Subject: A 20 kg robot arm for our machine-tending cells

Hello,

We build handling cells for machine shops and sell them through dealers, who install and service them. We want our own floor-mounted six-axis industrial robot arm for loading machine tools and stacking parts. We expect to take 1,500 a year.

It has to carry 20 kg, gripper included, with a reach of 1,717 mm from the base's turning axis to the wrist centre. The load's centre of gravity lies up to 60 mm beyond the tool face and up to 60 mm off its axis. Our cycle times assume joint speeds of 170, 170, 175, 355, 345 and 525 degrees a second, from base to flange. The base must cover a full turn, and the arm should return to a point within ±0.1 mm.

The outer arm works through machine doors, so its last 600 mm, measured back from the tool face, must pass an opening 220 mm square. Grippers bolt to ISO 9409-1-63-4-M6. They need sixteen signal wires of 1 A and a 4 mm air hose, brought out near the elbow. The foot goes on floor plates with four M16 studs on a 335 mm square.

Many cells stand on raised floors, so keep the arm below 310 kg. The cabinet gives three-phase 200 V at 2.8 kVA. Expect three shifts, 0 to 45 °C, metal dust and coolant splashes. The three main joints need mechanical stops that catch the loaded arm at full speed, in line with ISO 10218-1.

Dealers' fitters carry hand tools and a grease gun. Routine greasing must not need any cover taken off.

For our dealers' prices to work, the arm without its cabinet must cost us no more than 13,000 euros.

Regards,
Head of Product, handling cells

# The design

**What 20 kg at full stretch asks of each joint**

The load's centre lies 110 + 60 mm ahead of the wrist centre and 60 mm aside, so 180 mm from it. I estimate the links at 32 kg (lower arm), 37 (elbow with four motors), 8 (forearm) and 4 (wrist).

- Shoulder: 20 × 9.81 × 1.75 m = 343 N m for the load, and about 550 for the links: 895 N m.
- Elbow: 194 N m for the load, and about 68 for forearm and wrist: 262 N m.
- Roll and bend: 35 N m, and 2 for the wrist itself: 37 N m.
- Twist: 196 N × 0.06 m = 12 N m.

The swivel lifts nothing, but turns about 140 kg m².

**Splitting the reach**

The shoulder axis stands 150 mm forward of the swivel. The lower arm is 760 mm long. The forearm is 795 mm long and runs 140 mm above the elbow axis, which makes 807 mm. The sum is 1,717 mm.

| Choice | Taken | Alternative, and why it loses |
|---|---|---|
| Wrist motors | at the elbow, with shafts through the forearm | In the forearm, an 80 mm square motor needs a tube well over 100 mm wide instead of about 76, and its cables must follow the roll joint |
| Elbow drive | on the elbow axis | A linkage from the turret takes about 12 kg off the elbow (88 N m at the shoulder), but locks at its dead centres; I want 265° so that the arm can work behind itself |
| Swivel drive | motor beside a hollow reducer | A motor on the axis blocks the harness, which would then loop round the outside for a full turn |
| Swivel stop | blocks on a loose ring | Fixed blocks would end the travel at ±133° |

**Six drives**

| Axis | Needs at rest, N m | Rated / peak, N m | What sets the rating | Motor at top speed, rpm |
|---|---|---|---|---|
| Swivel | 0 | 790 / 2,200 | motor: 8.3 × 122.5 × 0.78 | 3,471 of 3,500 |
| Shoulder | 895 | 1,225 / 3,060 | reducer | 3,428 of 3,500 |
| Elbow | 262 | 360 / 1,030 | motor: 3.2 × 141 × 0.8 | 4,113 of 5,000 |
| Roll | 37 | 44 / 133 | motor: 1.27 × 50 × 0.7 | 2,958 of 5,000 |
| Bend | 37 | 63 / 98 | motor: 1.27 × 76.5 × 0.65 | 4,399 of 5,000 |
| Twist | 12 | 25 / 56 | reducer | 4,463 of 5,000 |

At its peak the swivel reaches full speed in about 0.24 s (2,200 / 179 = 12.3 rad/s², with 39 kg m² for the motor's rotor and the centre gear). The main axes have cycloidal reducers, whose bearings also carry the joints. In an emergency stop the swivel's bearing sees 3,060 N m from the shoulder, 150 from the offset and about 900 from the arm's inertia, which acts at shoulder height, against 4,900 momentary. The wrist axes have strain wave gears, for low backlash.

The twist would run on a smaller motor, but the cost aim favours one 400 W type for all three wrist axes.

**Getting two drives through a slim forearm**

The bend motor turns a 17 mm tube, and the twist motor an 8 mm shaft inside it. Held only at its ends, the tube would whirl near 3,160 rpm, too close to its 2,930 rpm. A middle bearing lifts that to at least 4,800, only 8% above the inner shaft's 4,463: how much the short span behind the bearing adds must be worked out before release.

The tube ends in a 22-tooth mitre pair that drives the bend reducer. The shaft's 14-tooth pair turns a cross shaft on the bend axis. Three spur gears carry the drive forward to a second cross shaft, which turns the twist reducer through another mitre pair.

The mitres have straight teeth, cut in our own shop. Bought spiral pairs would run quieter at 5 m/s, but work against the cost aim.

**A lower arm that is light and still takes twist**

In iron with the same walls, the lower arm's casting, about 20 kg, would gain some 34 kg and take the robot past 310 kg. It is therefore aluminium: a box about 134 × 132 mm with 7 mm walls. The shoulder's full peak bends it to about 22 MPa (3,060 N m / 140 cm³).

Its weak place is the 76 × 210 mm harness window, because the swivel twists the arm. The window has 16 mm corners and a frame 40 mm deep. With 30 mm I estimate ±50 MPa there against a fatigue limit of 60, and a factor of 1.2 is too little where a crack could drop the arm. The frame's sides bend across the arm, so the stress falls as their depth grows: 50 × 30 / 40 = ±38 MPa, a factor of 1.6 in twist alone, for half a kilogram more. The shoulder's bending, up to 22 MPa, can add to that and leave nothing of the 60: both must be worked out together, and the frame deepened to suit. This is still to be tested.

**Stopping after a full turn**

A pin in the turret pushes one of two polyurethane blocks on a loose ring. The ring slides 48° before its nose meets the base, which gives ±181°. One block is 83 mm long and holds about 99 cm³; at 8 J/cm³ it takes 790 J. The loaded arm brings ½ × 140 × 2.97² = 617 J, and I estimate 70 J more from the motor's rotor and 100 from the centre gear, 787 J in all. That leaves nothing in hand, so the block must grow or the gear be made lighter; a block 70 mm long would take only 670 J. Shoulder and elbow run against blocks of about 750 and 175 J, where the arm brings about 490 and 120 J and the rotors some 260 and 35 J more. The weight, sinking as the blocks give way, adds 57 J (895 N m × 14 / 218) and 25 J (262 N m × 9 / 95), so both are too small, and the elbow needs a larger one. The shoulder's block gives way by 14 mm at 218 mm from the axis, so its stop tilts the swivel's bearing with about 490 J / 0.064 rad = 7,700 N m, more than the 4,900 allowed. Metal stops that crush evenly over 45 mm, and are renewed after a hit, must replace the shoulder's blocks: the bearing then sees about 4,100 N m (490 J / 0.206 rad, 895 from the weight, 150 from the offset and at most 700 from the inertia at shoulder height). They cost about 8° of travel at each end ((45 − 14) mm / 218 mm), since the arm has no room to swing further. Their crushing force and the front one's seat are still to be worked out: a stop as wide as the block and 63 mm long (45 mm to crush, and the 18 mm that the squeezed block keeps) would run into the turret's skirt there.

**Materials and processes at 1,500 a year**

| Pieces | Material | Process, and what it asks |
|---|---|---|
| Base | cast iron | sand cast with one core; milled from above and below |
| Turret, stop ring | ductile iron | sand cast; drafted walls, milled seats |
| Lower arm, elbow housing, forearm, wrist castings, most covers | aluminium A356, T6 | sand cast, four of them cored; deep threads |
| Gear plate | aluminium 6061-T6 | milled from flat bar in two set-ups |
| Gears and geared shafts | 16MnCr5 | turned, hobbed or milled, case-hardened, ground seats |
| Flanges, trunnion, sleeves, twist shaft | C45 | turned and drilled |
| Stop pin | 42CrMo4 | turned, milled to a wedge, ground |
| Cable tube, bend tube, spacer tube | S355 | turned from tube or bar |
| Duct and motor plates | S355 | laser cut and tapped |
| Lids, socket plate, guard | S235 | laser cut; folded where needed |

Sand moulds keep tooling cheap at this volume and allow the closed rooms that cables and grease need. Motors, reducers, belts, bearings, seals, buffers and connectors are bought.

**Cables and the air hose**

The lower harness enters at the back of the base, rises through the swivel's 52 mm bore and crosses to the shoulder axis. It meets the upper harness behind the lower arm's window. The upper one leaves on the elbow axis and ends at the elbow motors and lid, where the sixteen wires and the hose come out. Forearm and wrist carry no internal wires.

The moving runs are 570, 520 and 420 mm long. Clamped straight at mid-travel, they twist by about 316, 255 and 315° a metre each way.

**Assembly and service**

1. Reducer and centre gear go under the turret, then the base with its stop ring.
2. The shoulder drive and lower arm follow. The elbow is built on a bench and bolted on.
3. Forearm and wrist housing go on. The bend shaft goes in from the side, then bend tube and twist shaft enter through the wrist's nose.
4. Wrist body, bend reducer, spur gears, twist unit and tool flange follow.
5. Rear belt, covers and motors, harnesses and lids close the arm.

Main reducers and wrist gear rooms are greased through outside ports. The roll unit is greased for life and the twist reducer is packed at assembly. Motors and lids come off with hexagon keys and spanners; whether fitters can change pressed and bonded bearings with hand tools is to be tried.

**Check against the brief**

| Target | Verdict |
|---|---|
| 20 kg with its offsets | met on rated torque at rest; roll is tightest, 37 of 44 N m; the motors' heat over a working cycle at 45 °C is still to be worked out |
| Reach 1,717 mm | met |
| Joint speeds | within the motors' speed limits, at the swivel by only 29 rpm; lifting at full stretch and full speed takes 895 N m × 2.97 rad/s = 2.7 kW before losses and 3.3 kW at 80% efficiency, above 2.8 kVA, if for half a second only: unless the buyer, still to be asked, allows that peak, the controller must slow the lift, whose speed is to be tested on the cabinet |
| Full turn | met, ±180° |
| ±0.1 mm | to be tested |
| 220 mm opening, last 600 mm | met with the wrist straight, 190 × 124 mm |
| Tool face, foot | met: ISO 9409-1-63-4-M6; 18 mm holes on 335 mm |
| Sixteen wires, air hose | met, at the elbow's lid |
| Below 310 kg | met, 280 kg |
| 200 V, 2.8 kVA | voltage met; swinging the stretched arm from level to upright and back, in 1.06 s, averages (895 + 2 × (490 + 260)) J / 0.8 / 1.06 s = 2.8 kW, which leaves nothing for the other axes, so such cycles must run slower; the lift's short peak and the draw over a working cycle are to be tested |
| Stops at full speed | missed by calculation at the shoulder: its block takes 750 J of about 807, and its stop overloads the swivel's bearing; missed at the elbow too, with 175 J against 180; the swivel's block has nothing in hand, with 790 J against 787 |
| Three shifts, 0 to 45 °C, dust, splashes | to be tested, once the lids, socket plate, motor box, belt cover and duct covers have gaskets, which aren't in the model yet |
| Greasing with covers on | met wherever there is a port; how long the twist reducer's packing lasts is to be tested |
| 13,000 euros | not costed, so all pieces must be priced before release; sand castings, one wrist motor type and straight mitres serve it |

Two weak spots must be cured: the hard stops of the three main joints, and the frame of the lower arm's window. Two more stay open: the life of the swivel harness, which twists hardest where it runs along the axis and needs a longer run if it fails its test, and the noise of straight mitres, which is to be measured and put to the buyer.

The model below still has polyurethane blocks at the shoulder, and the small ones at the elbow. No arm goes out until the crushing stops and the changes at elbow, swivel and window are drawn, and until they, the blocks and the window's frame are tested.

design.py (build123d, millimetres) builds the pieces and their assembly, and ends with product, the parts list, where each made piece names the folder of its shop programs. Its other words: bodies: what moves as one, the first standing still; joins: how the copies of a body hold; joints: a tree, each at 0 in the pose drawn; flexible: thin and springy; stops: copies that meet at the end of a range; couples: gears, screws, belts and cables; followers: pushed along until they touch; order: each copy with the way it comes from, and how far; show: about six seconds of the product at work; stands: false if it is held, hung or bolted down; mounted: what a wall, door or bench holds; pushed: stays until it is moved on; yearly: how many are made in a year; spec: the ratings, loads, sizes and flows of such a product; drives: what moves each axis; tools: tool points with their payload; harnesses: wires and cables with their ends, holds and runs, cut to length. Part 1 of 5:

FILE: design.py
"""Six-axis industrial arm: 20 kg payload, 1717 mm reach."""
import math
from bisect import bisect
from collections import namedtuple
from functools import cache
from itertools import accumulate

from build123d import *


# ---------------------------------------------------------------- axes and pose
SHOULDER_Y, SHOULDER_Z = -150, 505
LOWER_ARM = 760
ROLL_Z = 140  # forearm axis over the elbow axis
FOREARM = 795
HAND = 110  # wrist centre to tool face
LEAN, RISE, ROLL, BEND = 65, 43, 2, 73  # lower arm back, forearm up, forearm rolled, wrist down
SWIVEL_RANGE, SHOULDER_BACK, SHOULDER_FORWARD, ELBOW_DOWN, ELBOW_UP = 180, 110, 155, 85, 180  # the controller's limits
OVERRUN = 1  # from each of these to its hard stop
# The hard stops are blocks of polyurethane, 60 Shore D, that lie on cast abutments and are struck square; their screws only keep them in place.
Buffer = namedtuple("Buffer", "w h t")
SWIVEL_BUFFER, SHOULDER_BUFFER, ELBOW_BUFFER, BUFFER_GRIP = Buffer(44, 30, 83), Buffer(64, 48, 32), Buffer(40, 30, 20), 5

# ---------------------------------------------------------------- shop sizes
DRAFT = 1.2
STOCK = 3  # on machined faces of castings
SHEET_CORNER = 6
EDGE_BREAK = 0.4  # on the open cut edges of pieces that are too large to tumble; on castings it is cut but not drawn
FIT = 0.03  # comes off a pilot
PRESS = 0.022  # interference of a small ground press fit, twice its tolerance
SEAT = 0.011  # interference of a bearing's tight seat, and play of a ground one that slides
LIGHT_SEAT, FIRM_SEAT = 0.008, 0.016  # mean interference of a bearing on an 8 mm journal (k5), and on a 30 mm one (m5)
BOND = 0.02  # play of a seat that is held by retaining compound
SHIM = 0.5  # picked at assembly from 0.2 to 0.8, to set a mesh or an end play
SQUEEZED = 0.8  # what an O-ring keeps of its cord
PITCH = {3: 0.5, 4: 0.7, 5: 0.8, 6: 1, 8: 1.25, 10: 1.5, 12: 1.75, 14: 1, 16: 2, 20: 1.5}
CAP_HEAD = {3: (5.5, 2.5), 4: (7, 3), 5: (8.5, 4), 6: (10, 5), 8: (13, 6), 10: (16, 8), 12: (18, 10)}  # ISO 4762: head, key
WASHERS = {5: (10, 5.3, 1), 10: (18, 10.5, 1.6), 12: (20, 13, 2)}  # outside, bore, thickness
KEYS = {8: (2, 2, 1.2), 11: (4, 4, 2.5), 14: (5, 5, 3), 22: (6, 6, 3.5), 28: (8, 7, 4)}  # DIN 6885 by shaft: width, height, seat depth
Circlip = namedtuple("Circlip", "t groove width lug band gap")
CIRCLIPS = {8: Circlip(0.8, 7.6, 0.9, 3.2, 1.5, 1.8), 20: Circlip(1.2, 19, 1.3, 4, 2.6, 3.6)}  # DIN 471 by shaft
ZERO_SLOT, ZERO_DEPTH = 8, 3  # one on each side of every joint: at the axis's zero a gauge key enters both

# ---------------------------------------------------------------- bought drives
Motor = namedtuple("Motor", "square length pilot pcd screw flange shaft reach socket")
SWIVEL_MOTOR = Motor(130, 200, 110, 145, 8, 12, 22, 48, 22)
SHOULDER_MOTOR = Motor(180, 190, 114.3, 200, 12, 18, 28, 55, 36)
ELBOW_MOTOR = Motor(100, 180, 95, 115, 6, 10, 22, 40, 16)
WRIST_MOTOR = Motor(80, 125, 70, 90, 6, 8, 14, 30, 16)
COLLAR = 11  # from a motor's face to the shoulder on its shaft
Cycloid = namedtuple("Cycloid", "flange thick pcd count screw body depth out carrier")
SWIVEL_GEAR = Cycloid(250, 25, 232, 16, 10, 210, 15, 55, 180)
SHOULDER_GEAR = Cycloid(250, 25, 228, 12, 10, 200, 30, 55, 184)
ELBOW_GEAR = Cycloid(160, 20, 144, 12, 8, 126, 30, 35, 104)
SWIVEL_RATIO, SHOULDER_RATIO, ELBOW_RATIO, ROLL_RATIO, BEND_RATIO, TWIST_RATIO = 36.75, 121, 141, 50, 50, 50
SHOULDER_HUB, ELBOW_HUB = 45, 35  # input gears, where the lip seals run
ROLL_UNIT_D, ROLL_UNIT_BODY, ROLL_UNIT_FLANGE, ROLL_UNIT_DEPTH, ROLL_UNIT_OUT, ROLL_UNIT_IN = 147, 115, 11, 32.5, 25, 39.5
CupSet = namedtuple("CupSet", "d w pitch_d depth boss_d boss bore hub_d hub shaft screw spline_pcd boss_pcd")  # strain wave component sets
BEND_CUP = CupSet(85, 10, 63.5, 22, 40, 5, 20, 25, 15, 11, 4, 75, 30)  # size 25
TWIST_CUP = CupSet(70, 7.5, 50.8, 21.5, 32, 4.3, 16, 21, 12, 8, 3, 62, 24)  # size 20
FRICTION_SHIM = 0.2  # under each cup, within its depth: the eight screws then hold 270 N m at the bend and 120 at the twist
ROLLER_BORE, ROLLER_D, ROLLER_W, ROLLER_OUTER_W, ROLLER_PCD, ROLLER_SINK = 54, 90, 10, 8, 84, 3.2  # the twist's crossed roller bearing
TWIST_UNIT_D, TWIST_UNIT_BODY, TWIST_UNIT_FLANGE, TWIST_UNIT_DEPTH, TWIST_UNIT_RIM = 94, 60, 4, 11, 17
BEARINGS = {"625": (5, 16, 5), "688": (8, 16, 5), "608": (8, 22, 7), "6801": (12, 21, 5), "6902": (15, 28, 7),
            "6804": (20, 32, 7), "6805": (25, 37, 7), "6806": (30, 42, 7), "6810": (50, 65, 7), "6812": (60, 78, 10)}
PULLEY_TEETH, BELT_PITCH, BELT_W, BELT_SPAN = 30, 5, 15, 150  # HTD 5M
MOTOR_TEETH = {"roll": 30, "bend": 20}  # belts of 450 and 425; the bend's slows its mitres to 2930 rpm, 5 m/s, at the axis's top speed
PULLEY_BACK, PULLEY_FRONT = 10, 8  # from the belt's middle to the flanged end and to the open one; a belt's two pulleys face opposite ways
Lock = namedtuple("Lock", "bore cone length flange pcd count")  # the slit taper bush of a keyless pulley
ROLL_LOCK, BEND_LOCK, LOCK_GRIP = Lock(25, 30, 14, 43, 36, 6), Lock(16, 21, 9, 35, 28, 4), 4.5
COUPLING_D, COUPLING_JAWS, COUPLING_END = 26, (24, 34), 44  # from the twist motor's face
O_RINGS = {"swivel case": (207, 2), "shoulder case": (197, 2), "elbow case": (123, 2), "swivel carrier": (116, 2), "shoulder carrier": (132, 2), "elbow carrier": (58, 2),
           "swivel motor": (106, 2), "bend cover": (97, 1.5), "twist unit": (TWIST_UNIT_BODY, 1.5), "bearing sleeve": (25, 1.5)}  # bore, cord

# ---------------------------------------------------------------- gears
SWIVEL_MODULE, CENTRE_TEETH, PINION_TEETH, CENTRE_W = 2, 100, 30, 14
MITRE_MODULE, MITRE_FACE, BEND_TEETH, TWIST_TEETH = 1.5, 4, 22, 14  # straight teeth, since no machine here cuts or grinds spiral ones
SPUR_MODULE, SPUR_TEETH, SPUR_W = 1, 27, 10
BACKLASH = 0.06  # of the module

# ---------------------------------------------------------------- base and turret
ANCHOR_SQUARE, FOOT_T = 335, 22
ANCHOR_LENGTH, ANCHOR_DEPTH = 60, 6  # the studs are cut off just inside the deck that holds them
BASE_D, BASE_H, BASE_WALL, BLOCK_H = 352, 170, 11, 112
DECK_UNDER, DECK_Z = 95, 117
SOCKET_Y, SOCKET_Z, SOCKET_XS, SOCKET_BOX = 235, 56, (-94, -42, 42), 143
STOP_R, STOP_ANGLE, STOP_SPREAD, STOP_PIN_D, STOP_PIN_SEAT = 142, 255, 23.5, 30, 40  # the swivel's stop lies inside the base
STOP_RING_Z, STOP_RING_T, STOP_RING_D, STOP_RING_SEAT, STOP_BUFFER_Z = 114, 10, 234, 196, 125
STOP_NOSE, STOP_NOSE_RADII, STOP_NOSE_TOP, STOP_NOSE_DEPTH = 42, (113, 157), 9.5, 16  # half its angle
PILLARS = (308, 228)
CABLE_TUBE_D, TUBE_TRACK_D, TUBE_BEARING_BALL = 60, 58, 5
SKIRT_D, SKIRT_Z, SKIRT_TOP = 396, 172, 226
GEAR_ROOM_Z, TURRET_FLOOR = 212, 228
SWIVEL_MOTOR_AT = (120, 50, 244)
COLUMN_LEFT, COLUMN_RIGHT, COLUMN_BACK, COLUMN_TOP, TURRET_WALL = 54, 33, 165, 345, 9
DRUM_R, SHOULDER_SEAT_X, SHOULDER_MOTOR_X = 156, -85, 6
TOWER_BACK, TOWER_TOP, TOWER_LID_X = 130, 587, 36  # the harness twists inside it
TOWER_CLIP_X, TOWER_CLIP_YS, TOWER_CLIP_Z = -22, (20, 98), 500
WING_X, WING_Z, LUG_Z, DRUM_PAD = 165, 592, 696, 115
TURRET_PIPE = (99, 278)  # a straight pipe, set low so that the arm meets its buffer first
GUARD_X, GUARD_W, GUARD_Z, GUARD_T, BRACKET_T, GUARD_POST = 16, 166, 668, 3, 3, 80

# ---------------------------------------------------------------- lower arm and cable ducts
DISC_R, DISC_IN, DISC_OUT, WEB_X = 142, -88, -172, -160
HUB_R, HUB_X, ARM_WALL = 59, -265, 7
HEAD_R, HEAD_IN, HEAD_WEB_X, HEAD_HUB_X = 90, -68, -116, -246
ARM_ROWS = [(156, -248, -94, -79, 79, 9, 0), (215, -251, -93, -80, 80, 9, 0), (280, -253, -98, -77, 77, 9, 0), (370, -253, -114, -72, 72, 9, 0),
            (500, -250, -116, -66, 66, 7, 0), (620, -242, -108, -60, 60, 6, 0), (700, -233, -102, -57, 57, 5, 0), (780, -226, -102, -50, 50, 4, 0)]
ARM_PAD_X, ARM_PADS, HEAD_BOSS = -256, (322, 505), (-235, 74, LOWER_ARM - 25)  # for the user's cable clamps
ARM_CLIP_X, ARM_CLIPS, ARM_LID_X = -180, (325, 505), -104
ARM_WINDOW_R, ARM_FRAME_DEPTH = 16, 40  # the swivel twists the arm, so its window has round corners and a deep frame
STOP_LUG, STOP_LUG_Z, STOP_PAD, STOP_PAD_REACH = 84, 218, 62, (120, 95)  # half widths, and where the buffers meet them
DUCT_X, ELBOW_DUCT_X, DUCT_PLATE_T, DUCT_WALL = HUB_X - 2, HEAD_HUB_X - 2, 8, 5
SHOULDER_DUCT_H, ELBOW_DUCT_H, DUCT_GRIP, DUCT_EAR_REACH = 41, 55, 23, 67
PIPE_BORE, PIPE_PCD, DUCT_EYE = 34, 49, 98
TURRET_PIPE_FLAT, ELBOW_PIPE_FLAT = 65, 6  # the way that a flat on each pipe looks: it leaves the arm room to squeeze its buffer

# ---------------------------------------------------------------- elbow and forearm
ELBOW_SEAT_X, ELBOW_MOTOR_X, BOX_LENGTH, BOX_WALL = -65, 10, 195, 5
ROLL_SEAT_Y, ROLL_RING_D = -150, 156
ROLL_PLATE_Y, BELT_COVER_Y, BELT_COVER_T, TWIST_BOSS_H = -14, 42, 10, 55
MOTOR_PLATE_T, BEND_SEAT_T, SLACKEN, TIGHTEN = 8, 4, 6, 1.5  # the belt motors slide toward their pulleys and away
ELBOW_TOP, ELBOW_LID_Y, ELBOW_LID_Z = 200, -62, 212
ELBOW_PIPE = (-108, 160)
BELT_LID_AT = (148, 14, 183)
ROLL_FLANGE_T = 10
FOREARM_ROOT = -ROLL_SEAT_Y + ROLL_UNIT_OUT + ROLL_FLANGE_T
NECK = 127  # wrist centre to the forearm's end
TUBE_LENGTH = FOREARM - NECK - FOREARM_ROOT

# ---------------------------------------------------------------- wrist
NOSE_R, NOSE_FRONT, NOSE_RIGHT, CUP_X = 28, 26, 24, -48
NOSE_BORE, TUBE_BEARING_Y, BEND_BEARING_X = 37, 21, -27
LOCK_RING_Y, LOCK_RING_BEVEL, LOCK_SCREW_Y, LOCK_BOSS_Z = 18.2, 2, 18.5, 26
NECK_ROWS = [(5, -23, 23, -24, 24, 3, 0), (27, -23, 23, -21, 21, 3, 0), (41, -23, 23, -15, 15, 3, 0), (91, -26, 26, -15, 15, 3, 0),
             (102, -26.5, 26.5, -18, 18, 2.6, 0), (112, -27, 27, -23, 23, 2.2, 0), (123, -27.5, 27.5, -25, 25, 2, 0)]
RING_R, RING_IN, RING_OUT, BEND_COVER_H, BEND_SPIGOT = 62, -37, -80, 31, 3
CROSS_Y = -2 * SPUR_MODULE * SPUR_TEETH  # front cross shaft
TWIST_SEAT_Y, TWIST_HOUSING_D = -79, 98
GEAR_PLATE_X, GEAR_PLATE_T, GEAR_COVER_H, GEAR_COVER_GRIP = 50, 10, 22, 15
BEND_RANGE, NECK_CLEAR = 140, 17.5
RING_SEAL, PLATE_SEAL = (55, 68, 8), (28, 40, 7)  # shaft, seat and width of the two seals on the bend axis


# ---------------------------------------------------------------- outlines and features
Bore = namedtuple("Bore", "on d depth cored lead boss above", defaults=(0, 0, 0, 0, 0))  # cored: the hole as cast; lead: chamfer of a fit; boss: what stays standing
Pocket = namedtuple("Pocket", "on outline depth above", defaults=(0, 0))
Holes = namedtuple("Holes", "on at d depth sink above reamed", defaults=(None, 0, False))  # sink: diameter and depth of a counterbore or spot face
Threads = namedtuple("Threads", "on at d depth through pitch pointed", defaults=(0, None, False))  # through: depth of a core hole that breaks out
Backface = namedtuple("Backface", "on d boss depth", defaults=(5,))  # the far side of a flange, cut from its rim
Flank = namedtuple("Flank", "on length depth")  # an upright face along the plane's X, cut by the side of a mill; the metal lies toward the piece's -Y
Keyseat = namedtuple("Keyseat", "shaft z length")
Rim = namedtuple("Rim", "on outline depth width", defaults=(15,))  # what the side of a mill takes from around an outline
Groove = namedtuple("Groove", "shaft z")  # for a circlip, from z downward
Round = namedtuple("Round", "outside inside", defaults=((),))  # corners (diameter, z) from the lower end to the upper
Strip = namedtuple("Strip", "path t width")  # corners (y, z) of a bent strip's middle line


def face(way, x=0, y=0, z=0):
    """The plane through a point that looks that way."""
    across, out = {"+X": ((0, 1, 0), (1, 0, 0)), "-X": ((0, -1, 0), (-1, 0, 0)), "+Y": ((-1, 0, 0), (0, 1, 0)),
                   "-Y": ((1, 0, 0), (0, -1, 0)), "+Z": ((1, 0, 0), (0, 0, 1)), "-Z": ((1, 0, 0), (0, 0, -1))}[way]
    return Plane((x, y, z), across, out)


def polar(r, degrees, x=0, y=0):
    return x + r * math.cos(math.radians(degrees)), y + r * math.sin(math.radians(degrees))


def bolt_circle(d, count, start=0):
    return [polar(d / 2, start + 360 * k / count) for k in range(count)]


def grid(w, h, x=0, y=0):
    return [(x + i * w / 2, y + j * h / 2) for i, j in ((-1, -1), (1, -1), (1, 1), (-1, 1))]


def oblong(w, h, r, x=0, y=0):
    """An outline is a list of arcs (x, y, r), anticlockwise, joined by their tangents; a hollow arc has a negative r."""
    return [(*p, r) for p in grid(w - 2 * r, h - 2 * r, x, y)]


def cornered(*corners):
    """The outline of a polygon whose corners (x, y, r) are rounded."""
    arcs = []
    for before, (x, y, r), after in zip(corners[-1:] + corners, corners, corners[1:] + corners):
        a, b = (Vector(p[0] - x, p[1] - y).normalized() for p in (before, after))
        turn = b.cross(a).Z
        centre = Vector(x, y) + (a + b) * (r / abs(turn))
        arcs.append((centre.X, centre.Y, math.copysign(r, turn)))
    return arcs


def both_sides(*corners):
    return cornered(*corners, *((-x, y, r) for x, y, r in corners[::-1]))


def flatted(x, y, radius, flat, angle, r=8):
    """The outline of a circle with a flat that looks that way."""
    reach = radius - r + 0.05
    return [(x, y, radius), *((*polar(reach, angle + side * math.degrees(math.acos((flat - r) / reach)), x, y), r) for side in (-1, 1))]


def grown(outline, by):
    return [(x, y, r + by) for x, y, r in outline]


def arcs_of(outline):
    """Start, middle, end and radius of each arc of an outline."""
    ways = [math.degrees(math.atan2(b[1] - a[1], b[0] - a[0]) + math.asin((a[2] - b[2]) / math.dist(a[:2], b[:2]))) for a, b in zip(outline, outline[1:] + outline)]
    arcs = []
    for (x, y, r), come, go in zip(outline, ways[-1:] + ways, ways):
        swept = (go - come) % 360 - (360 if r < 0 else 0)
        arcs.append((*(polar(r, come - 90 + swept * k / 2, x, y) for k in range(3)), r))
    return arcs


def sketch(outline, on=Plane.XY):
    if len(outline) == 1:
        x, y, r = outline[0]
        return on * Face(Wire.make_circle(r, Plane((x, y, 0), (*polar(1, -55), 0))))
    arcs, edges = arcs_of(outline), []
    for arc, after in zip(arcs, arcs[1:] + arcs):
        edges += [Edge.make_three_point_arc(*arc[:3]), Edge.make_line(arc[2], after[0])]
    return on * Face(Wire(edges))


def half_section(corners, on=Plane.XY):
    """The sketch of a round body from its corners (diameter, z)."""
    return on * Face(Wire.make_polygon([(d / 2, 0, z) for d, z in corners]))


def spun(corners, on=Plane.XY):
    return Solid.revolve(half_section(corners, on), 360, Axis(on.origin, on.z_dir))


def ring(d, bore, z0, z1, on=Plane.XY):
    return spun([(bore, z0), (d, z0), (d, z1), (bore, z1)], on)


def steps(z, *lands, lead=0.5, bore=False):
    """Corners of a stepped shaft or bore that starts at z; each land is (diameter, the z where it ends). Outer edges get a lead-in."""
    corners, side = [], -1 if bore else 1
    for k, (d, end) in enumerate(lands):
        proud = [n in (-1, len(lands)) or side * (d - lands[n][0]) > 4 * lead for n in (k - 1, k + 1)]
        corners += [(d - 2 * side * lead, z), (d, z + lead)] if proud[0] else [(d, z)]
        corners += [(d, end - lead), (d - 2 * side * lead, end)] if proud[1] else [(d, end)]
        z = end
    return corners


def turned(piece):
    axis = [(0, piece.outside[0][1]), (0, piece.outside[-1][1])]
    return half_section([*piece.outside, *(piece.inside or axis)[::-1]])


def slab(outline, parting, up, down=0, edge=0, under=0, draft=DRAFT):
    """A cast body that is drawn from the parting plane to both sides; edge and under round its two ends."""
    with BuildPart() as block:
        for way, height, radius in ((parting.z_dir, up, edge), (-parting.z_dir, down, under)):
            if height:
                flat = sketch(outline, parting)
                extrude(flat if flat.normal_at().dot(way) > 0 else -flat, height, taper=draft)
            if radius:
                fillet(block.faces().sort_by(Axis(parting.origin, way))[-1].edges(), radius)
    return block.part


def sector(inner, outer, half, corner, parting, up, down=0):
    """A cast body that is a part of a ring, from -half to half degrees."""
    with BuildPart() as block:
        for height in filter(None, (up, -down)):
            for z in (0, height):
                fall = abs(z) * math.tan(math.radians(DRAFT))
                with BuildSketch(parting.offset(z)) as outline:
                    Circle(outer - fall)
                    Circle(inner + fall, mode=Mode.SUBTRACT)
                    for side in (-1, 1):
                        split(bisect_by=Plane((0, 0, 0), z_dir=(*swung(0, -side, side * half), 0)).offset(fall))
                    fillet(outline.vertices().filter_by(lambda vertex: abs(vertex.Y) > 1), corner - fall)
            loft()
    return block.part


def lying(outline, on, length, pull, first=0, last=0):
    """A cast body whose length lies in the parting plane: both ends fall away from the parting by the draft. first and last round them."""
    pull, fall = Vector(pull), 500 * math.tan(math.radians(DRAFT))
    with BuildPart() as block:
        extrude(sketch(outline, on.offset(-0.3)), length + 0.6, dir=on.z_dir)
        for end, radius in ((0, first), (-1, last)):
            if radius:
                fillet(block.faces().sort_by(Axis(on.origin, on.z_dir))[end].edges(), radius)
        for z, out in ((0, -1), (length, 1)):
            roof = [on.origin + on.z_dir * (z + out * h) + pull * s - pull.cross(on.z_dir) * 1000 for s, h in ((-500, -fall), (0, 0), (500, -fall), (500, 5), (-500, 5))]
            extrude(Face(Wire.make_polygon(roof)), 2000, dir=pull.cross(on.z_dir), mode=Mode.SUBTRACT)
    return block.part


def blend(casting, addition, radius):
    """Adds a body to a casting, with a fillet where they meet."""
    add(addition)
    fillet(casting.edges(Select.NEW), radius)


def core_hole(cut):
    """Diameter and depth of the hole that is drilled for a thread."""
    pitch = cut.pitch or PITCH[cut.d]
    return cut.d - pitch, cut.through or cut.depth + 3 * pitch


def pilot_hole(cut):
    """Diameter and depth of the hole that is drilled for a reamer."""
    return cut.d - 0.2, cut.depth + 1


def key_pocket(cut):
    w, _, deep = KEYS[cut.shaft]
    return Pocket(face("+X", cut.shaft / 2, 0, cut.z), [(0, side * (cut.length - w) / 2, w / 2) for side in (-1, 1)], deep, 0.2)


def cutters(cut):
    """The solids that a machined feature takes away."""
    if isinstance(cut, Pocket):
        return [Solid.extrude(sketch(cut.outline, cut.on.offset(-cut.depth)), cut.on.z_dir * (cut.depth + cut.above))]
    if isinstance(cut, Flank):
        return [Solid.extrude(Face.make_rect(cut.length, 10, Plane(cut.on.origin + (0, 5, 0))), cut.on.z_dir * -cut.depth)]
    if isinstance(cut, Backface):
        return [ring(cut.d, cut.boss, -cut.depth, 0, cut.on)]
    if isinstance(cut, Rim):
        outer, inner = (cutters(Pocket(cut.on, grown(cut.outline, by), cut.depth, 1))[0] for by in (cut.width, 0))
        return [outer - inner]
    if isinstance(cut, Keyseat):
        return cutters(key_pocket(cut))
    if isinstance(cut, Groove):
        return [ring(cut.shaft + 1, CIRCLIPS[cut.shaft].groove, cut.z - CIRCLIPS[cut.shaft].width, cut.z)]
    if isinstance(cut, Bore):
        wall = [(cut.d, -cut.lead), (cut.d + 2 * cut.lead, 0)] if cut.lead and not cut.boss else [(cut.d, cut.above)]
        boss = [(cut.boss - 2 * cut.lead, 0), (cut.boss, -cut.lead)] if cut.lead and cut.boss else [(cut.boss, cut.above)]
        return [spun([(cut.boss, -cut.depth), (cut.d, -cut.depth), *wall, *boss], cut.on)]
    if isinstance(cut, Threads):
        lands, top = [(cut.d, cut.depth), core_hole(cut)][:1 if cut.through == cut.depth else 2], 0
    else:
        lands, top = [cut.sink] * bool(cut.sink) + [(cut.d, cut.depth)] + [pilot_hole(cut)] * cut.reamed, cut.above
    corners = [(0, top)]
    for d, depth in lands:
        corners += [(d, corners[-1][1]), (d, -depth)]
    tip = corners[-1][1] - 0.3 * corners[-1][0] * (isinstance(cut, Threads) and cut.pointed)
    return [spun([*corners, (0, tip)], cut.on.shift_origin(cut.on.from_local_coords(p))) for p in cut.at]


def machine(cuts):
    """Cuts a piece's named features, in turn."""
    for cut in cuts.values():
        add(cutters(cut), mode=Mode.SUBTRACT)


def faced(on, d, cored=0, above=STOCK + 1):
    return Bore(on, d, cored=cored, above=above)


def zero_slot(on, r0, r1, angle, above=0):
    return Pocket(on, [(*polar(r, angle), ZERO_SLOT / 2) for r in (r0, r1)], ZERO_DEPTH, above)


def grease_port(at, out, depth):
    """An M6 port of the wrist, drilled through to a gear room."""
    return Threads(Plane(at, z_dir=out), CENTRE, 6, 8.5, depth, pointed=True)


def swung(x, y, degrees):
    return polar(x, degrees, *polar(y, degrees + 90))


def buffer_seat(buffer, x, half, reach, angle):
    """The cast seat, leaning by the draft, of a buffer that runs from x toward -X. It meets a flat of the lower arm, which lies at (half, reach) and has swung by angle."""
    side, lean = math.copysign(1, half), math.radians(DRAFT)
    out = Vector(0, *polar(-side, angle))
    along = Vector(-math.cos(lean), 0, 0) - out * math.sin(lean)
    return Plane(Vector(x, *swung(half + side * buffer.t, reach, angle)) + along * (buffer.w / 2), along, Vector(-math.sin(lean), 0, 0) + out * math.cos(lean))


def on_seat(seat, step):
    """A point (y, z) on the line where a buffer's seat runs into the parting plane, a step anticlockwise from its middle."""
    out = Vector(0, seat.z_dir.Y, seat.z_dir.Z).normalized()
    return tuple(seat.origin - out * (seat.origin.X * math.tan(math.radians(DRAFT))) + Vector(1, 0, 0).cross(out) * step)[1:]


def buffer_holes(buffer):
    return [(side * buffer.w / 4, 0) for side in (-1, 1)]


def pipe_holes(flat):
    return bolt_circle(PIPE_PCD, 4, 45 - flat)


def ring_room(name):
    """Outside diameter and height of the room in which an O-ring is squeezed between two faces."""
    bore, cord = O_RINGS[name]
    return bore + 2 * cord, SQUEEZED * cord


def clearance(d):
    return {3: 3.4, 4: 4.5, 5: 5.5, 6: 6.6, 8: 9, 10: 11, 12: 13.5}[d]


def keyway(shaft, z0, z1):
    """The room for a key in a hub, toward +X."""
    w, h, deep = KEYS[shaft]
    return Solid.make_box(shaft / 2 + h - deep + 0.2, w, z1 - z0, Plane((0, -w / 2, z0)))


def motor_holes(motor):
    return bolt_circle(motor.pcd, 4, 45)


def case_holes(gear):
    return bolt_circle(gear.pcd, gear.count)


def spline_holes(cup):
    return bolt_circle(cup.spline_pcd, 12)


def cup_holes(cup):
    return bolt_circle(cup.boss_pcd, 8)


CENTRE = [(0, 0)]
X, Y, Z = (1, 0, 0), (0, 1, 0), (0, 0, 1)


# ---------------------------------------------------------------- sculpted bodies
def section(x, y0, y1, z0, z1, n, mid, slope, side):
    """The outline across X at x: y0 to y1 wide at height mid, z0 to z1 high. n: 2 an ellipse, 3 full, 6 nearly square; (above, below) if they differ. Both halves lean in from mid by slope, the draft."""
    y, half, edges = (y0 + y1) / 2, (y1 - y0) / 2, []
    for high, power in zip((z1 - mid, z0 - mid), n if isinstance(n, tuple) else (n, n)):
        if abs(high) < 1e-6:
            edges.append(Edge.make_line((x, y1, mid), (x, y0, mid)))
            continue
        lean = min(slope * abs(high), 0.6 * half)
        turns = [k * math.pi / 400 for k in range(401)]
        rise = [abs(math.sin(t)) ** (2 / power) if 0 < k < 400 else 0 for k, t in enumerate(turns)]
        fine = [Vector(x, y + (half - lean * r) * math.copysign(abs(math.cos(t)) ** (2 / power), math.cos(t)), mid + high * r) for t, r in zip(turns, rise)]
        run = [0, *accumulate((b - a).length for a, b in zip(fine, fine[1:]))]
        spots = [(bisect(run, s := run[-1] * k / 12) - 1, s) for k in range(1, 12)]
        points = [fine[0], *(fine[i] + (fine[i + 1] - fine[i]) * ((s - run[i]) / (run[i + 1] - run[i])) for i, s in spots), fine[-1]]
        ways = [Vector(0, -lean, way * high).normalized() * (run[-1] / 12) for way in (1, -1)]
        edges.append(Edge.make_spline(points, ways, parameters=list(range(13)), scale=False))
    return Wire([edges[side < 0], Edge.make_line((x, y0, mid), (x, y1, mid))] if side else edges)


def rounded(s, depth, how):
    """Rows that close the end s over depth: a "dome", a barrel about "y" or "z" (which narrows at its tip, for draft), or "flat" with an edge of that radius."""
    x, y0, y1, z0, z1, n, mid = s
    y, out = (y0 + y1) / 2, []
    for f in (0.12, 0.2, 0.3, 0.4, 0.5, 0.6, 0.7, 0.8, 0.87, 0.93, 0.97, 0.99, 1):
        fy, fz = {"dome": (f, f), "y": (1, f), "z": (f, 1 - (1 - f) ** 4 * 1.3), "flat": (1, 1)}[how]
        edge = abs(depth) * (1 - f) * (how == "flat")
        out.append((x + depth * (1 - math.sqrt(1 - f * f)), y + (y0 - y) * fy + edge, y + (y1 - y) * fy - edge, mid + (z0 - mid) * fz + edge, mid + (z1 - mid) * fz - edge, n, mid))
    return out


def even(rows):
    """Rows at even steps, on curves that pass through the given ones and never overshoot them: a loft through uneven sections bulges."""
    flat = [(*r[:5], *(r[5] if isinstance(r[5], tuple) else (r[5], r[5])), r[6]) for r in rows]
    steps = [math.hypot(b[0] - a[0], max(abs(v - u) for u, v in zip(a[1:5], b[1:5]))) for a, b in zip(flat, flat[1:])]
    rates = [[(v - u) / h for u, v in zip(a, b)] for a, b, h in zip(flat, flat[1:], steps)]
    slopes = [rates[0], *([2 * p * q / (p + q) if p * q > 0 else 0 for p, q in zip(a, b)] for a, b in zip(rates, rates[1:])), rates[-1]]
    out, count = [], min(max(round(sum(steps) / 15), 20), 40)
    for i in range(count):
        s, k = i * sum(steps) / (count - 1), 0
        while k < len(steps) - 1 and s > steps[k]:
            s, k = s - steps[k], k + 1
        t, h = s / steps[k], steps[k]
        r = [(1 + 2 * t) * (1 - t) ** 2 * a + t * (1 - t) ** 2 * h * p + t * t * (3 - 2 * t) * b + t * t * (t - 1) * h * q for a, b, p, q in zip(flat[k], flat[k + 1], slopes[k], slopes[k + 1])]
        out.append((*r[:5], (r[5], r[6]), r[7]))
    return out


def laid(rows, wall, start, end, past):
    rows = [(*r[:5], r[5] if len(r) > 5 else 2.5, r[6] if len(r) > 6 else (r[3] + r[4]) / 2) for r in rows]
    if wall:
        slope = lambda k, i: (rows[min(k + 1, len(rows) - 1)][i] - rows[max(k - 1, 0)][i]) / (rows[min(k + 1, len(rows) - 1)][0] - rows[max(k - 1, 0)][0])
        rows = [(r[0], *(r[i] + wall * math.hypot(1, slope(k, i)) * (1 if i % 2 else -1) for i in range(1, 5)), *r[5:]) for k, r in enumerate(rows)]
    for way, how in ((1, start), (-1, end)):
        first, rest = (rows[0], rows[1:]) if way > 0 else (rows[-1], rows[-2::-1])
        first = (first[0] + way * (wall if how else -past * bool(wall)), *first[1:])
        rows = ((rounded(first, way * max(how[0] - wall, 1), how[1]) if how else [first]) + rest)[::way]
    return even(rows)


def body(rows, wall=0.0, start=None, end=None, side=0, past=1.0, draft=1.5, at=Plane.XY):
    """A smooth solid along X through rows (x, y0, y1, z0, z1, n, mid); n and mid may be left off; mid = z0 (a flat bottom) is for solid bodies with square or dome ends only.
    start, end: (depth, "dome", "y", "z" or "flat") closes that end inside the first or last x, round or with an edge radius, and the next row lies further in than depth; None cuts it square and leaves it open.
    With wall: the room inside, which runs past an open end. side: 1 or -1 gives only what lies above or below mid; a room then reaches 1 past it, so that a half shell is the one less the other. at: where X, Y and Z lie."""
    rows = [(*r[:6], r[6] - side * bool(wall)) for r in laid(rows, wall, start, end, past)]
    near = [(rows[max(k - 1, 0)], rows[min(k + 1, len(rows) - 1)]) for k in range(len(rows))]
    steep = [min(math.hypot(1, max(abs(b[1] - a[1]), abs(b[2] - a[2])) / (b[0] - a[0])), 4) for a, b in near]
    return Solid.make_loft([at * section(*r, math.tan(math.radians(draft)) * s, side) for r, s in zip(rows, steep)])


# ---------------------------------------------------------------- base
FOOT = both_sides((182, -202, 20), (208, -172, 20), (208, -112, 30), (184, -70, 60), (184, 70, 60), (208, 112, 30), (208, 180, 20), (182, 210, 20))
BASE_BLOCK = both_sides((94, -194, 8), (106, -136, 34), (176, -136, 22), (168, -84, 20), (120, -70, 10), (120, 70, 10), (168, 84, 20), (176, 136, 18), (SOCKET_BOX, 136, 10), (SOCKET_BOX, SOCKET_Y + 4.5, 10))
BASE_HOLLOW = both_sides((82, -181, 10), (96, -110, 10), (98, 40, 10), (SOCKET_BOX - 14, 80, 10), (SOCKET_BOX - 14, SOCKET_Y - 11, 10))
SWIVEL_CARRIER_HOLES = bolt_circle(140, 9, 30)
SWIVEL_DOWEL = polar(70, 50)
BASE_CLIP_Y, OUTLET_Y = 120, -10
BASE_EARTH_SEAT = face("-Z", 50, 125, DECK_UNDER + 2)
# The turret's pin pushes the stop ring along by one of its two buffers, until the ring's nose meets an end of its sump: so the swivel has a full turn between its stops.
# The pin stands over the nose, and keeps it from rearing.
STOP_TRAVEL = SWIVEL_RANGE + OVERRUN - 180 + 2 * STOP_SPREAD
STOP_FLOOR = Plane((0, 0, STOP_RING_Z), (*polar(1, STOP_ANGLE), 0), Z)
STOP_SUMP = (STOP_NOSE_RADII[0] - 3, STOP_NOSE_RADII[1] + 3, STOP_NOSE + STOP_TRAVEL - 1.2)  # as cast: its ends are milled
STOP_SUMP_ENDS = [[(*swung(x, y, side * (STOP_NOSE + STOP_TRAVEL)), r) for x, y, r in oblong(50, 20, 8.5, sum(STOP_NOSE_RADII) / 2, -side * 10)] for side in (-1, 1)]
TUBE_SEAT_D, TUBE_SEAT_Z = CABLE_TUBE_D - 2, DECK_Z - ring_room("swivel carrier")[1]
CLIP_REACH, CLIP_BAND = 18, 2.8  # cable clamps: from the bundle to the screw, and the lined band
SOCKET_FACE = face("+Y", 0, SOCKET_Y, SOCKET_Z)
BASE_CUTS = {
    "sole": Pocket(face("-Z"), oblong(440, 470, 40, y=-18), above=STOCK),
    "carrier screws": Holes(face("-Z", z=DECK_UNDER + 2), SWIVEL_CARRIER_HOLES, 13.5, 26, (22, 0), STOCK),
    "earth seat": Holes(BASE_EARTH_SEAT, CENTRE, 44, 0, above=3),
    "earth thread": Threads(BASE_EARTH_SEAT, CENTRE, 5, 10.5),
    "rim": faced(face("+Z", z=BASE_H), BASE_D + 4, BASE_D - 36),
    "deck": faced(face("+Z", z=DECK_Z + 3), 210, 50),
    "carrier pilot": Bore(face("+Z", z=DECK_Z + 3), SWIVEL_GEAR.carrier, 3, 50, 0.5),
    "ring room": Bore(face("+Z", z=DECK_Z), *ring_room("swivel carrier"), 50),
    "tube seat": Bore(face("+Z", z=TUBE_SEAT_Z), TUBE_SEAT_D, 22, 50, 0.3),
    "grease way": Holes(face("+Z", 54, OUTLET_Y, TUBE_SEAT_Z), CENTRE, 6, 9),
    "dowel hole": Holes(face("+Z", z=DECK_Z), [(SWIVEL_DOWEL[0], -SWIVEL_DOWEL[1])], 8, 10, reamed=True),
    **{f"sump end {k}": Pocket(STOP_FLOOR, end, STOP_NOSE_DEPTH + 2, 6) for k, end in enumerate(STOP_SUMP_ENDS, 1)},
    "stop ring seat": Bore(face("+Z", z=DECK_Z + 3), STOP_RING_D + 6, DECK_Z + 3 - STOP_RING_Z, lead=0.5, boss=STOP_RING_SEAT - 0.5, above=6),
    "zero slot": zero_slot(face("+Z", z=BASE_H), 160, 176, 90),
    "anchor holes": Holes(face("+Z", z=FOOT_T), grid(ANCHOR_SQUARE, ANCHOR_SQUARE), 18, FOOT_T, (40, 0), STOCK),
    "lifting seats": Holes(face("+Z", z=BLOCK_H - 1), grid(*PILLARS), 31, 0, above=2),
    "lifting threads": Threads(face("+Z", z=BLOCK_H - 1), grid(*PILLARS), 12, 24),  # for eyebolts while the base is bare, and for the shipping brackets
    "socket face, upper half": Flank(face("+Z", 0, SOCKET_Y, BLOCK_H + 1), 2 * SOCKET_BOX + 12, BLOCK_H / 2 + 2),
    "socket face, lower half": Flank(face("-Z", 0, SOCKET_Y), 2 * SOCKET_BOX + 12, BLOCK_H / 2),
    "plate threads": Threads(SOCKET_FACE, grid(256, 80), 6, 10),
    "grease outlet": Threads(face("+X", 174, OUTLET_Y, 106), CENTRE, 10, 12, 123.2, 1, True),
}


@cache
def base_form():
    sole = Plane.XY.offset(-STOCK)
    with BuildPart() as form:
        add(slab([(0, 0, BASE_D / 2)], sole, BASE_H + 2 * STOCK))
        blend(form, slab(BASE_BLOCK, sole, BLOCK_H + STOCK, edge=5), 5)
        blend(form, slab(FOOT, sole, FOOT_T + 2 + STOCK, edge=4), 3)
        well = face("-Z", z=BASE_H + STOCK)
        add(slab([(0, 0, BASE_D / 2 - BASE_WALL)], well, BASE_H + STOCK - DECK_Z + 1, edge=2), mode=Mode.SUBTRACT)
        add(slab([(0, 0, 100)], Plane.XY.offset(DECK_Z - 4), 7 + STOCK, draft=10))
        add(sector(*STOP_SUMP, 10, STOP_FLOOR.offset(3), 0, STOP_NOSE_DEPTH + 5), mode=Mode.SUBTRACT)
    return form.part


@cache
def base_rooms():
    under = Plane.XY.offset(-STOCK)
    with BuildPart() as room:
        add(slab([(0, 0, BASE_D / 2 - BASE_WALL)], under, DECK_UNDER + STOCK, 25, edge=8))
        add(slab(BASE_HOLLOW, under, DECK_UNDER + STOCK + 2, 24, edge=6) - slab([(0, 0, 150)], Plane.XY.offset(DECK_UNDER), 10))
        add(sector(STOP_SUMP[0] - 14, BASE_D / 2, STOP_SUMP[2], 20, STOP_FLOOR, 0, STOP_NOSE_DEPTH + 16), mode=Mode.SUBTRACT)  # floor of the sump
        ends = [Plane((0, 0, STOP_RING_Z), (*polar(1, STOP_ANGLE + side * STOP_SUMP[2]), 0), Z) for side in (-1, 1)]
        add([sector(STOP_SUMP[0] - 16, BASE_D / 2, 12, 12, end, 0, STOP_NOSE_DEPTH + 18) for end in ends], mode=Mode.SUBTRACT)  # thicker under its ends, where the nose strikes
        add(slab([(0, 0, 26)], Plane.XY.offset(DECK_UNDER - 5), 50))
        add(Solid.extrude(sketch(oblong(232, 70, 11), SOCKET_FACE.offset(-25)), (0, 35, 0)) & base_form())  # window for the sockets
    return [room.part]


def make_base():
    with BuildPart() as base:
        add(base_form())
        add(base_rooms(), mode=Mode.SUBTRACT)
        machine(BASE_CUTS)
    return base.part


# ---------------------------------------------------------------- the swivel's stop
STOP_WEB_TOP = STOP_BUFFER_Z - STOP_RING_Z + SWIVEL_BUFFER.w
STOP_SEATS = [Plane((*swung(STOP_R, -side * SWIVEL_BUFFER.t / 2, side * STOP_SPREAD), STOP_WEB_TOP - SWIVEL_BUFFER.w / 2), Z, (*swung(0, side, side * STOP_SPREAD), 0)) for side in (-1, 1)]
STOP_PIN_L = SKIRT_Z - STOP_BUFFER_Z


def stop_wedge(x):
    """Outline about (x, 0) of the ring's web and of the pin's head: their flanks lie flat on the buffers."""
    spread, half = math.radians(STOP_SPREAD), SWIVEL_BUFFER.h / 2 + 0.5
    inner, outer = ((x + step, ((STOP_R + step) * math.sin(spread) - SWIVEL_BUFFER.t / 2) / math.cos(spread)) for step in (-half, half))
    return cornered((inner[0], -inner[1], 2), (outer[0], -outer[1], 3), (*outer, 3), (*inner, 2))


STOP_RING_CUTS = {"top": faced(face("+Z", z=STOP_RING_T), STOP_RING_D + 4, STOP_RING_SEAT - 2 * STOCK),  # the reducer's case lies a millimetre over it
                  "bore": Bore(face("+Z", z=STOP_RING_T), STOP_RING_SEAT, STOP_RING_T + 0.5, STOP_RING_SEAT - 2 * STOCK, 0.5),
                  "web": Rim(face("+Z", z=STOP_WEB_TOP), stop_wedge(STOP_R), STOP_WEB_TOP - STOP_RING_T)}
STOP_RING_THREADS = {f"buffer threads {k}": Threads(seat, buffer_holes(SWIVEL_BUFFER), 5, 10.5) for k, seat in enumerate(STOP_SEATS, 1)}
STOP_PIN = Round([(53.4, -STOP_PIN_L), (54, 0.3 - STOP_PIN_L), (54, 0), (STOP_PIN_D + 2 * PRESS, 0), (STOP_PIN_D + 2 * PRESS, STOP_PIN_SEAT - 3), (STOP_PIN_D - 1, STOP_PIN_SEAT - 1)])
STOP_PIN_CUTS = {"head": Rim(face("-Z", z=-STOP_PIN_L), stop_wedge(0), STOP_PIN_L + 0.3)}


@cache
def stop_ring_form():
    with BuildPart() as form:
        add(slab([(0, 0, STOP_RING_D / 2)], Plane.XY, STOP_RING_T + STOCK))
        add(slab([(0, 0, STOP_RING_SEAT / 2 - STOCK)], face("-Z", z=STOP_RING_T + STOCK), STOP_RING_T + STOCK), mode=Mode.SUBTRACT)
        add(sector(*STOP_NOSE_RADII, STOP_NOSE, 8, Plane.XY, STOP_NOSE_TOP, STOP_NOSE_DEPTH))
        add(sector(STOP_R - 20, STOP_R + 17.5, 10.5, 4, Plane.XY, STOP_WEB_TOP))
    return form.part


def make_stop_ring():
    with BuildPart() as stop_ring:
        add(stop_ring_form())
        machine(STOP_RING_CUTS | STOP_RING_THREADS)
    return stop_ring.part


def make_stop_pin():
    return turned_piece(STOP_PIN, STOP_PIN_CUTS)


# ---------------------------------------------------------------- turret
SHOULDER = face("+X", 0, SHOULDER_Y, SHOULDER_Z)
SWIVEL_SEAT = face("-Z", z=SKIRT_Z)
SWIVEL_MOTOR_SEAT = face("+Z", *SWIVEL_MOTOR_AT)
SHOULDER_SEAT = face("-X", SHOULDER_SEAT_X, SHOULDER_Y, SHOULDER_Z)
SHOULDER_MOTOR_SEAT = SHOULDER.offset(SHOULDER_MOTOR_X)
TURRET_PIPE_END = face("-X", DUCT_X, *TURRET_PIPE)
TURRET_WINDOW = face("+Y", -10, COLUMN_BACK, 294)
TOWER_WINDOW = face("+X", TOWER_LID_X, sum(TOWER_CLIP_YS) / 2, TOWER_TOP - 71)
SOCKET_HOLES, SOCKET_OPENING = grid(32, 83), (36, 66)  # heavy-duty connector housings, size 10 B
ENTRY_HOLES = {"entry": (0, -17, 10), "lead entry": (0, 17, 9)}  # the two grommets of the split entry plate: place and bore
STOP_PIN_AT = polar(STOP_R, STOP_ANGLE + 180)
SHOULDER_BUFFERS = [Plane(Pos(0, SHOULDER_Y, SHOULDER_Z) * buffer_seat(SHOULDER_BUFFER, -62, side * STOP_LUG, STOP_LUG_Z, -side * (limit + OVERRUN)).location)
                    for side, limit in ((1, SHOULDER_BACK), (-1, SHOULDER_FORWARD))]
BUTTRESSES = [cornered((-52, 214, 4), (42, 214, 4), (*on_seat(SHOULDER_BUFFERS[0], -31), 6), (*on_seat(SHOULDER_BUFFERS[0], 31), 6)),
              cornered((-150, 214, 4), (-52, 214, 4), (-98, 280, 12), (*on_seat(SHOULDER_BUFFERS[1], -31), 6), (*on_seat(SHOULDER_BUFFERS[1], 34), 6))]
COLUMN = cornered((-150, 205, 8), (COLUMN_BACK + STOCK, 205, 8), (COLUMN_BACK + STOCK, COLUMN_TOP + 2, 14), (TOWER_BACK, COLUMN_TOP + 2, 14), (TOWER_BACK, TOWER_TOP, 14),
                  (-24, TOWER_TOP, 8), (-24, 520, 8), (-190, 520, 8), (-190, 350, 20), (-150, 300, 50))
COLUMN_HOLLOW = cornered((-140, TURRET_FLOOR, 10), (COLUMN_BACK - 11, TURRET_FLOOR, 10), (COLUMN_BACK - 11, COLUMN_TOP - 10, 10), (TOWER_BACK - 10, COLUMN_TOP - 10, 20), (TOWER_BACK - 10, TOWER_TOP - 10, 40),
                         (2, TOWER_TOP - 10, 16), (2, 486, 10), (-175, 375, 10), (-140, 296, 58))
WING = cornered((-154, 2, 6), (-127, 2, 6), (-103, WING_Z - SHOULDER_Z + 5, 6), (-138, WING_Z - SHOULDER_Z + 5, 8), (-152, 45, 60))
DRUM_PAD_TOP = Plane((-36, *polar(DRUM_R + 5, DRUM_PAD, SHOULDER_Y, SHOULDER_Z)), X, (0, *polar(1, DRUM_PAD)))
# The robot is craned by two M16 eyebolts, which stand above its centre of gravity; a third, M12, serves to turn the bare turret. All come out before it runs.
LIFTING_EYES = {"drum": (face("+Z", -24, SHOULDER_Y, LUG_Z), 16, 36), "tower": (face("+Z", -12, TOWER_BACK, TOWER_TOP - 2), 16, 36),  # seat, thread, collar
                "wing": (face("+Z", 128, -282, WING_Z - 24), 12, 31)}
SWIVEL_CASE_HOLES = case_holes(SWIVEL_GEAR)[:-1]  # none under the pinion
SWIVEL_PILOT = 3 + ring_room("swivel motor")[1]
GUARD_LIP, GUARD_POST_AT, GUARD_NUT_AT = [(28, -267), (154, -267)], (25, 80), (168, 2)
BRACKET_FOOT = [(75, 139), (150, 139)]

TURRET_CUTS = {
    "skirt": faced(SWIVEL_SEAT, SKIRT_D + 6, 200, 7),
    "swivel pilot": Bore(SWIVEL_SEAT, SWIVEL_GEAR.body, GEAR_ROOM_Z - SKIRT_Z, 54, 1),
    "swivel case threads": Threads(SWIVEL_SEAT, SWIVEL_CASE_HOLES, SWIVEL_GEAR.screw, 18),
    "tube seal seat": Bore(face("-Z", z=GEAR_ROOM_Z), 80, 8, 54, 1),
    "tube way": Bore(face("-Z", z=GEAR_ROOM_Z + 8), CABLE_TUBE_D + 3, 10, 54),
    "stop pin seat": Bore(face("-Z", *STOP_PIN_AT, SKIRT_Z), STOP_PIN_D, STOP_PIN_SEAT, 0, 0.5),
    "swivel zero slot": zero_slot(SWIVEL_SEAT, 182, 200, -90),
    "shoulder face": faced(SHOULDER_SEAT, 2 * DRUM_R - 2, 190),
    "shoulder pilot": Bore(SHOULDER_SEAT, SHOULDER_GEAR.body, SHOULDER_GEAR.depth + 1, 130, 1),
    "shoulder case threads": Threads(SHOULDER_SEAT, case_holes(SHOULDER_GEAR), SHOULDER_GEAR.screw, 18),
    "shoulder zero slot": zero_slot(SHOULDER_SEAT, 132, DRUM_R, 180),
    "pipe end": faced(TURRET_PIPE_END, 72, PIPE_BORE - 4),
    "pipe threads": Threads(TURRET_PIPE_END, pipe_holes(TURRET_PIPE_FLAT), 6, 14),
    "shoulder motor face": Pocket(SHOULDER_MOTOR_SEAT, oblong(SHOULDER_MOTOR.square + 6, SHOULDER_MOTOR.square + 6, 40), above=STOCK + 1),
    "shoulder motor pilot": Bore(SHOULDER_MOTOR_SEAT, SHOULDER_MOTOR.pilot, 6, 44, 1),
    "shoulder seal seat": Bore(SHOULDER_MOTOR_SEAT.offset(-6), 62, 14, 44, 1),
    "shoulder motor threads": Threads(SHOULDER_MOTOR_SEAT, motor_holes(SHOULDER_MOTOR), SHOULDER_MOTOR.screw, 20),
    "swivel motor face": Pocket(SWIVEL_MOTOR_SEAT, oblong(143, 200, 11, 5, 22), above=6),
    "swivel motor pilot": Bore(SWIVEL_MOTOR_SEAT, SWIVEL_MOTOR.pilot, SWIVEL_PILOT, 0, 0.5),
    "pinion room": Bore(SWIVEL_MOTOR_SEAT.offset(-SWIVEL_PILOT), 70, 64 - SWIVEL_PILOT),
    "swivel motor threads": Threads(SWIVEL_MOTOR_SEAT, motor_holes(SWIVEL_MOTOR), SWIVEL_MOTOR.screw, 16),
    "bracket threads": Threads(face("+Z", z=SWIVEL_MOTOR_AT[2]), BRACKET_FOOT, 6, 12),
    "guard seat": Pocket(face("+Z", 100, -268, WING_Z), oblong(172, 50, 11), above=6),
    "guard threads": Threads(face("+Z", z=WING_Z), GUARD_LIP, 5, 12.5),
    "post seat": Holes(face("+Z", z=GUARD_Z - GUARD_T - GUARD_POST), [GUARD_POST_AT], 20, 0, above=STOCK),
    "post thread": Threads(face("+Z", z=GUARD_Z - GUARD_T - GUARD_POST), [GUARD_POST_AT], 5, 9.5),
    **{f"{name} eye seat": Holes(seat, CENTRE, collar, 0, above=WING_Z - seat.origin.Z if name == "wing" else 4) for name, (seat, _, collar) in LIFTING_EYES.items()},
    **{f"{name} eye thread": Threads(seat, CENTRE, d, 2 * d - 2) for name, (seat, d, _) in LIFTING_EYES.items()},
    "swivel grease seat": Holes(face("+Z", 75, -62, SKIRT_TOP - 3), CENTRE, 20, 0, above=4),
    "swivel grease inlet": Threads(face("+Z", 75, -62, SKIRT_TOP - 3), CENTRE, 10, 8, 14, 1),
    "tower window face": Pocket(TOWER_WINDOW, oblong(144, 144, 11), above=STOCK),
    "tower lid threads": Threads(TOWER_WINDOW, grid(114, 114), 5, 9.5),
    "window face": Flank(face("+Z", -10, COLUMN_BACK, COLUMN_TOP + 2), 100, 97),
}
TURRET_JIG_CUTS = {
    "lid threads": Threads(TURRET_WINDOW, grid(48, 70), 5, 7.3),
    "shoulder grease inlet": Threads(DRUM_PAD_TOP, CENTRE, 10, 12, 74, 1, True),
    "clip threads": Threads(face("+X", TOWER_CLIP_X), [(y + side * CLIP_REACH, TOWER_CLIP_Z) for y, side in zip(TOWER_CLIP_YS, (1, -1))], 6, 10),
    **{f"buffer threads {k}": Threads(seat, buffer_holes(SHOULDER_BUFFER), 5, 10.5) for k, seat in enumerate(SHOULDER_BUFFERS, 1)},
}


@cache
def turret_form():
    parting = face("+X")
    with BuildPart() as form:
        add(lying([(0, 0, SKIRT_D / 2)], face("+Z", z=SKIRT_Z - 6), SKIRT_TOP - SKIRT_Z + 6, X, last=10))
        blend(form, slab(COLUMN, parting, COLUMN_RIGHT, COLUMN_LEFT, 6, 6), 8)
        blend(form, slab([(0, 0, DRUM_R)], SHOULDER, 3, STOCK - SHOULDER_SEAT_X, 2), 6)
        add(slab([(0, 0, DRUM_R - 0.5)], SHOULDER, 70, edge=8) & slab(cornered((-200, -200, 5), (35, -200, 5), (35, -100, 5), (-110, 60, 5), (-200, 60, 5)), SHOULDER, 80))  # cradle
        add(slab([(0, 0, 137)], face("-X", 80, SHOULDER_Y, SHOULDER_Z), 76, edge=4), mode=Mode.SUBTRACT)  # room for the motor
        add(slab([(0, 0, 112)], SHOULDER, SHOULDER_MOTOR_X + STOCK))
        add(slab(WING, SHOULDER, WING_X, edge=2))
        add(slab(oblong(46, 70, 6, SHOULDER_Y, LUG_Z - 33), parting, 2, 50, under=6))  # lugs for the eyebolts
        add(slab(oblong(44, 56, 6, TOWER_BACK, TOWER_TOP - 28), parting, 12, 36, 4, 4))
        add(slab(oblong(132, 132, 10, *tuple(TOWER_WINDOW.origin)[1:]), parting, TOWER_LID_X + STOCK))  # frame of the tower's window
        add(slab(oblong(176, 68, 8, 65, 215), parting, 190, edge=3))  # swivel motor pad
        add(slab(oblong(56, 42, 10, -112, 208), parting, 188, edge=5))  # dog for a zone switch
        add(slab(oblong(50, 56, 8, -160, 238), parting, 12, 44, 5, 5))  # front block
        add(slab([(*swung(x, y, DRUM_PAD), r) for x, y, r in oblong(24, 34, 8, DRUM_R - 6.6)], SHOULDER, 1, 54, under=6))  # pad for the grease inlet
        add([slab(buttress, parting, 0, 130, under=2) for buttress in BUTTRESSES])
        add(slab(cornered((-24, 234, 8), (26, 234, 8), (26, 292, 8), (-4, 302, 8)), face("+X", -131), 131 - COLUMN_LEFT - 1, edge=4), mode=Mode.SUBTRACT)  # pocket in the rear buttress
        blend(form, slab(flatted(*TURRET_PIPE, 37, 28.5, TURRET_PIPE_FLAT), parting, 0, STOCK - DUCT_X), 4)
        gusset = slab(cornered((5, 160, 1), (5, 280, 1), (-245, 280, 1), (-125, 160, 1)), face("-Y", y=TURRET_PIPE[0]), 30, 30, draft=0)
        add(slab(oblong(36, 96, 10, TURRET_PIPE[0], 224), parting, 0, 240) & gusset)  # web under the pipe
    return form.part
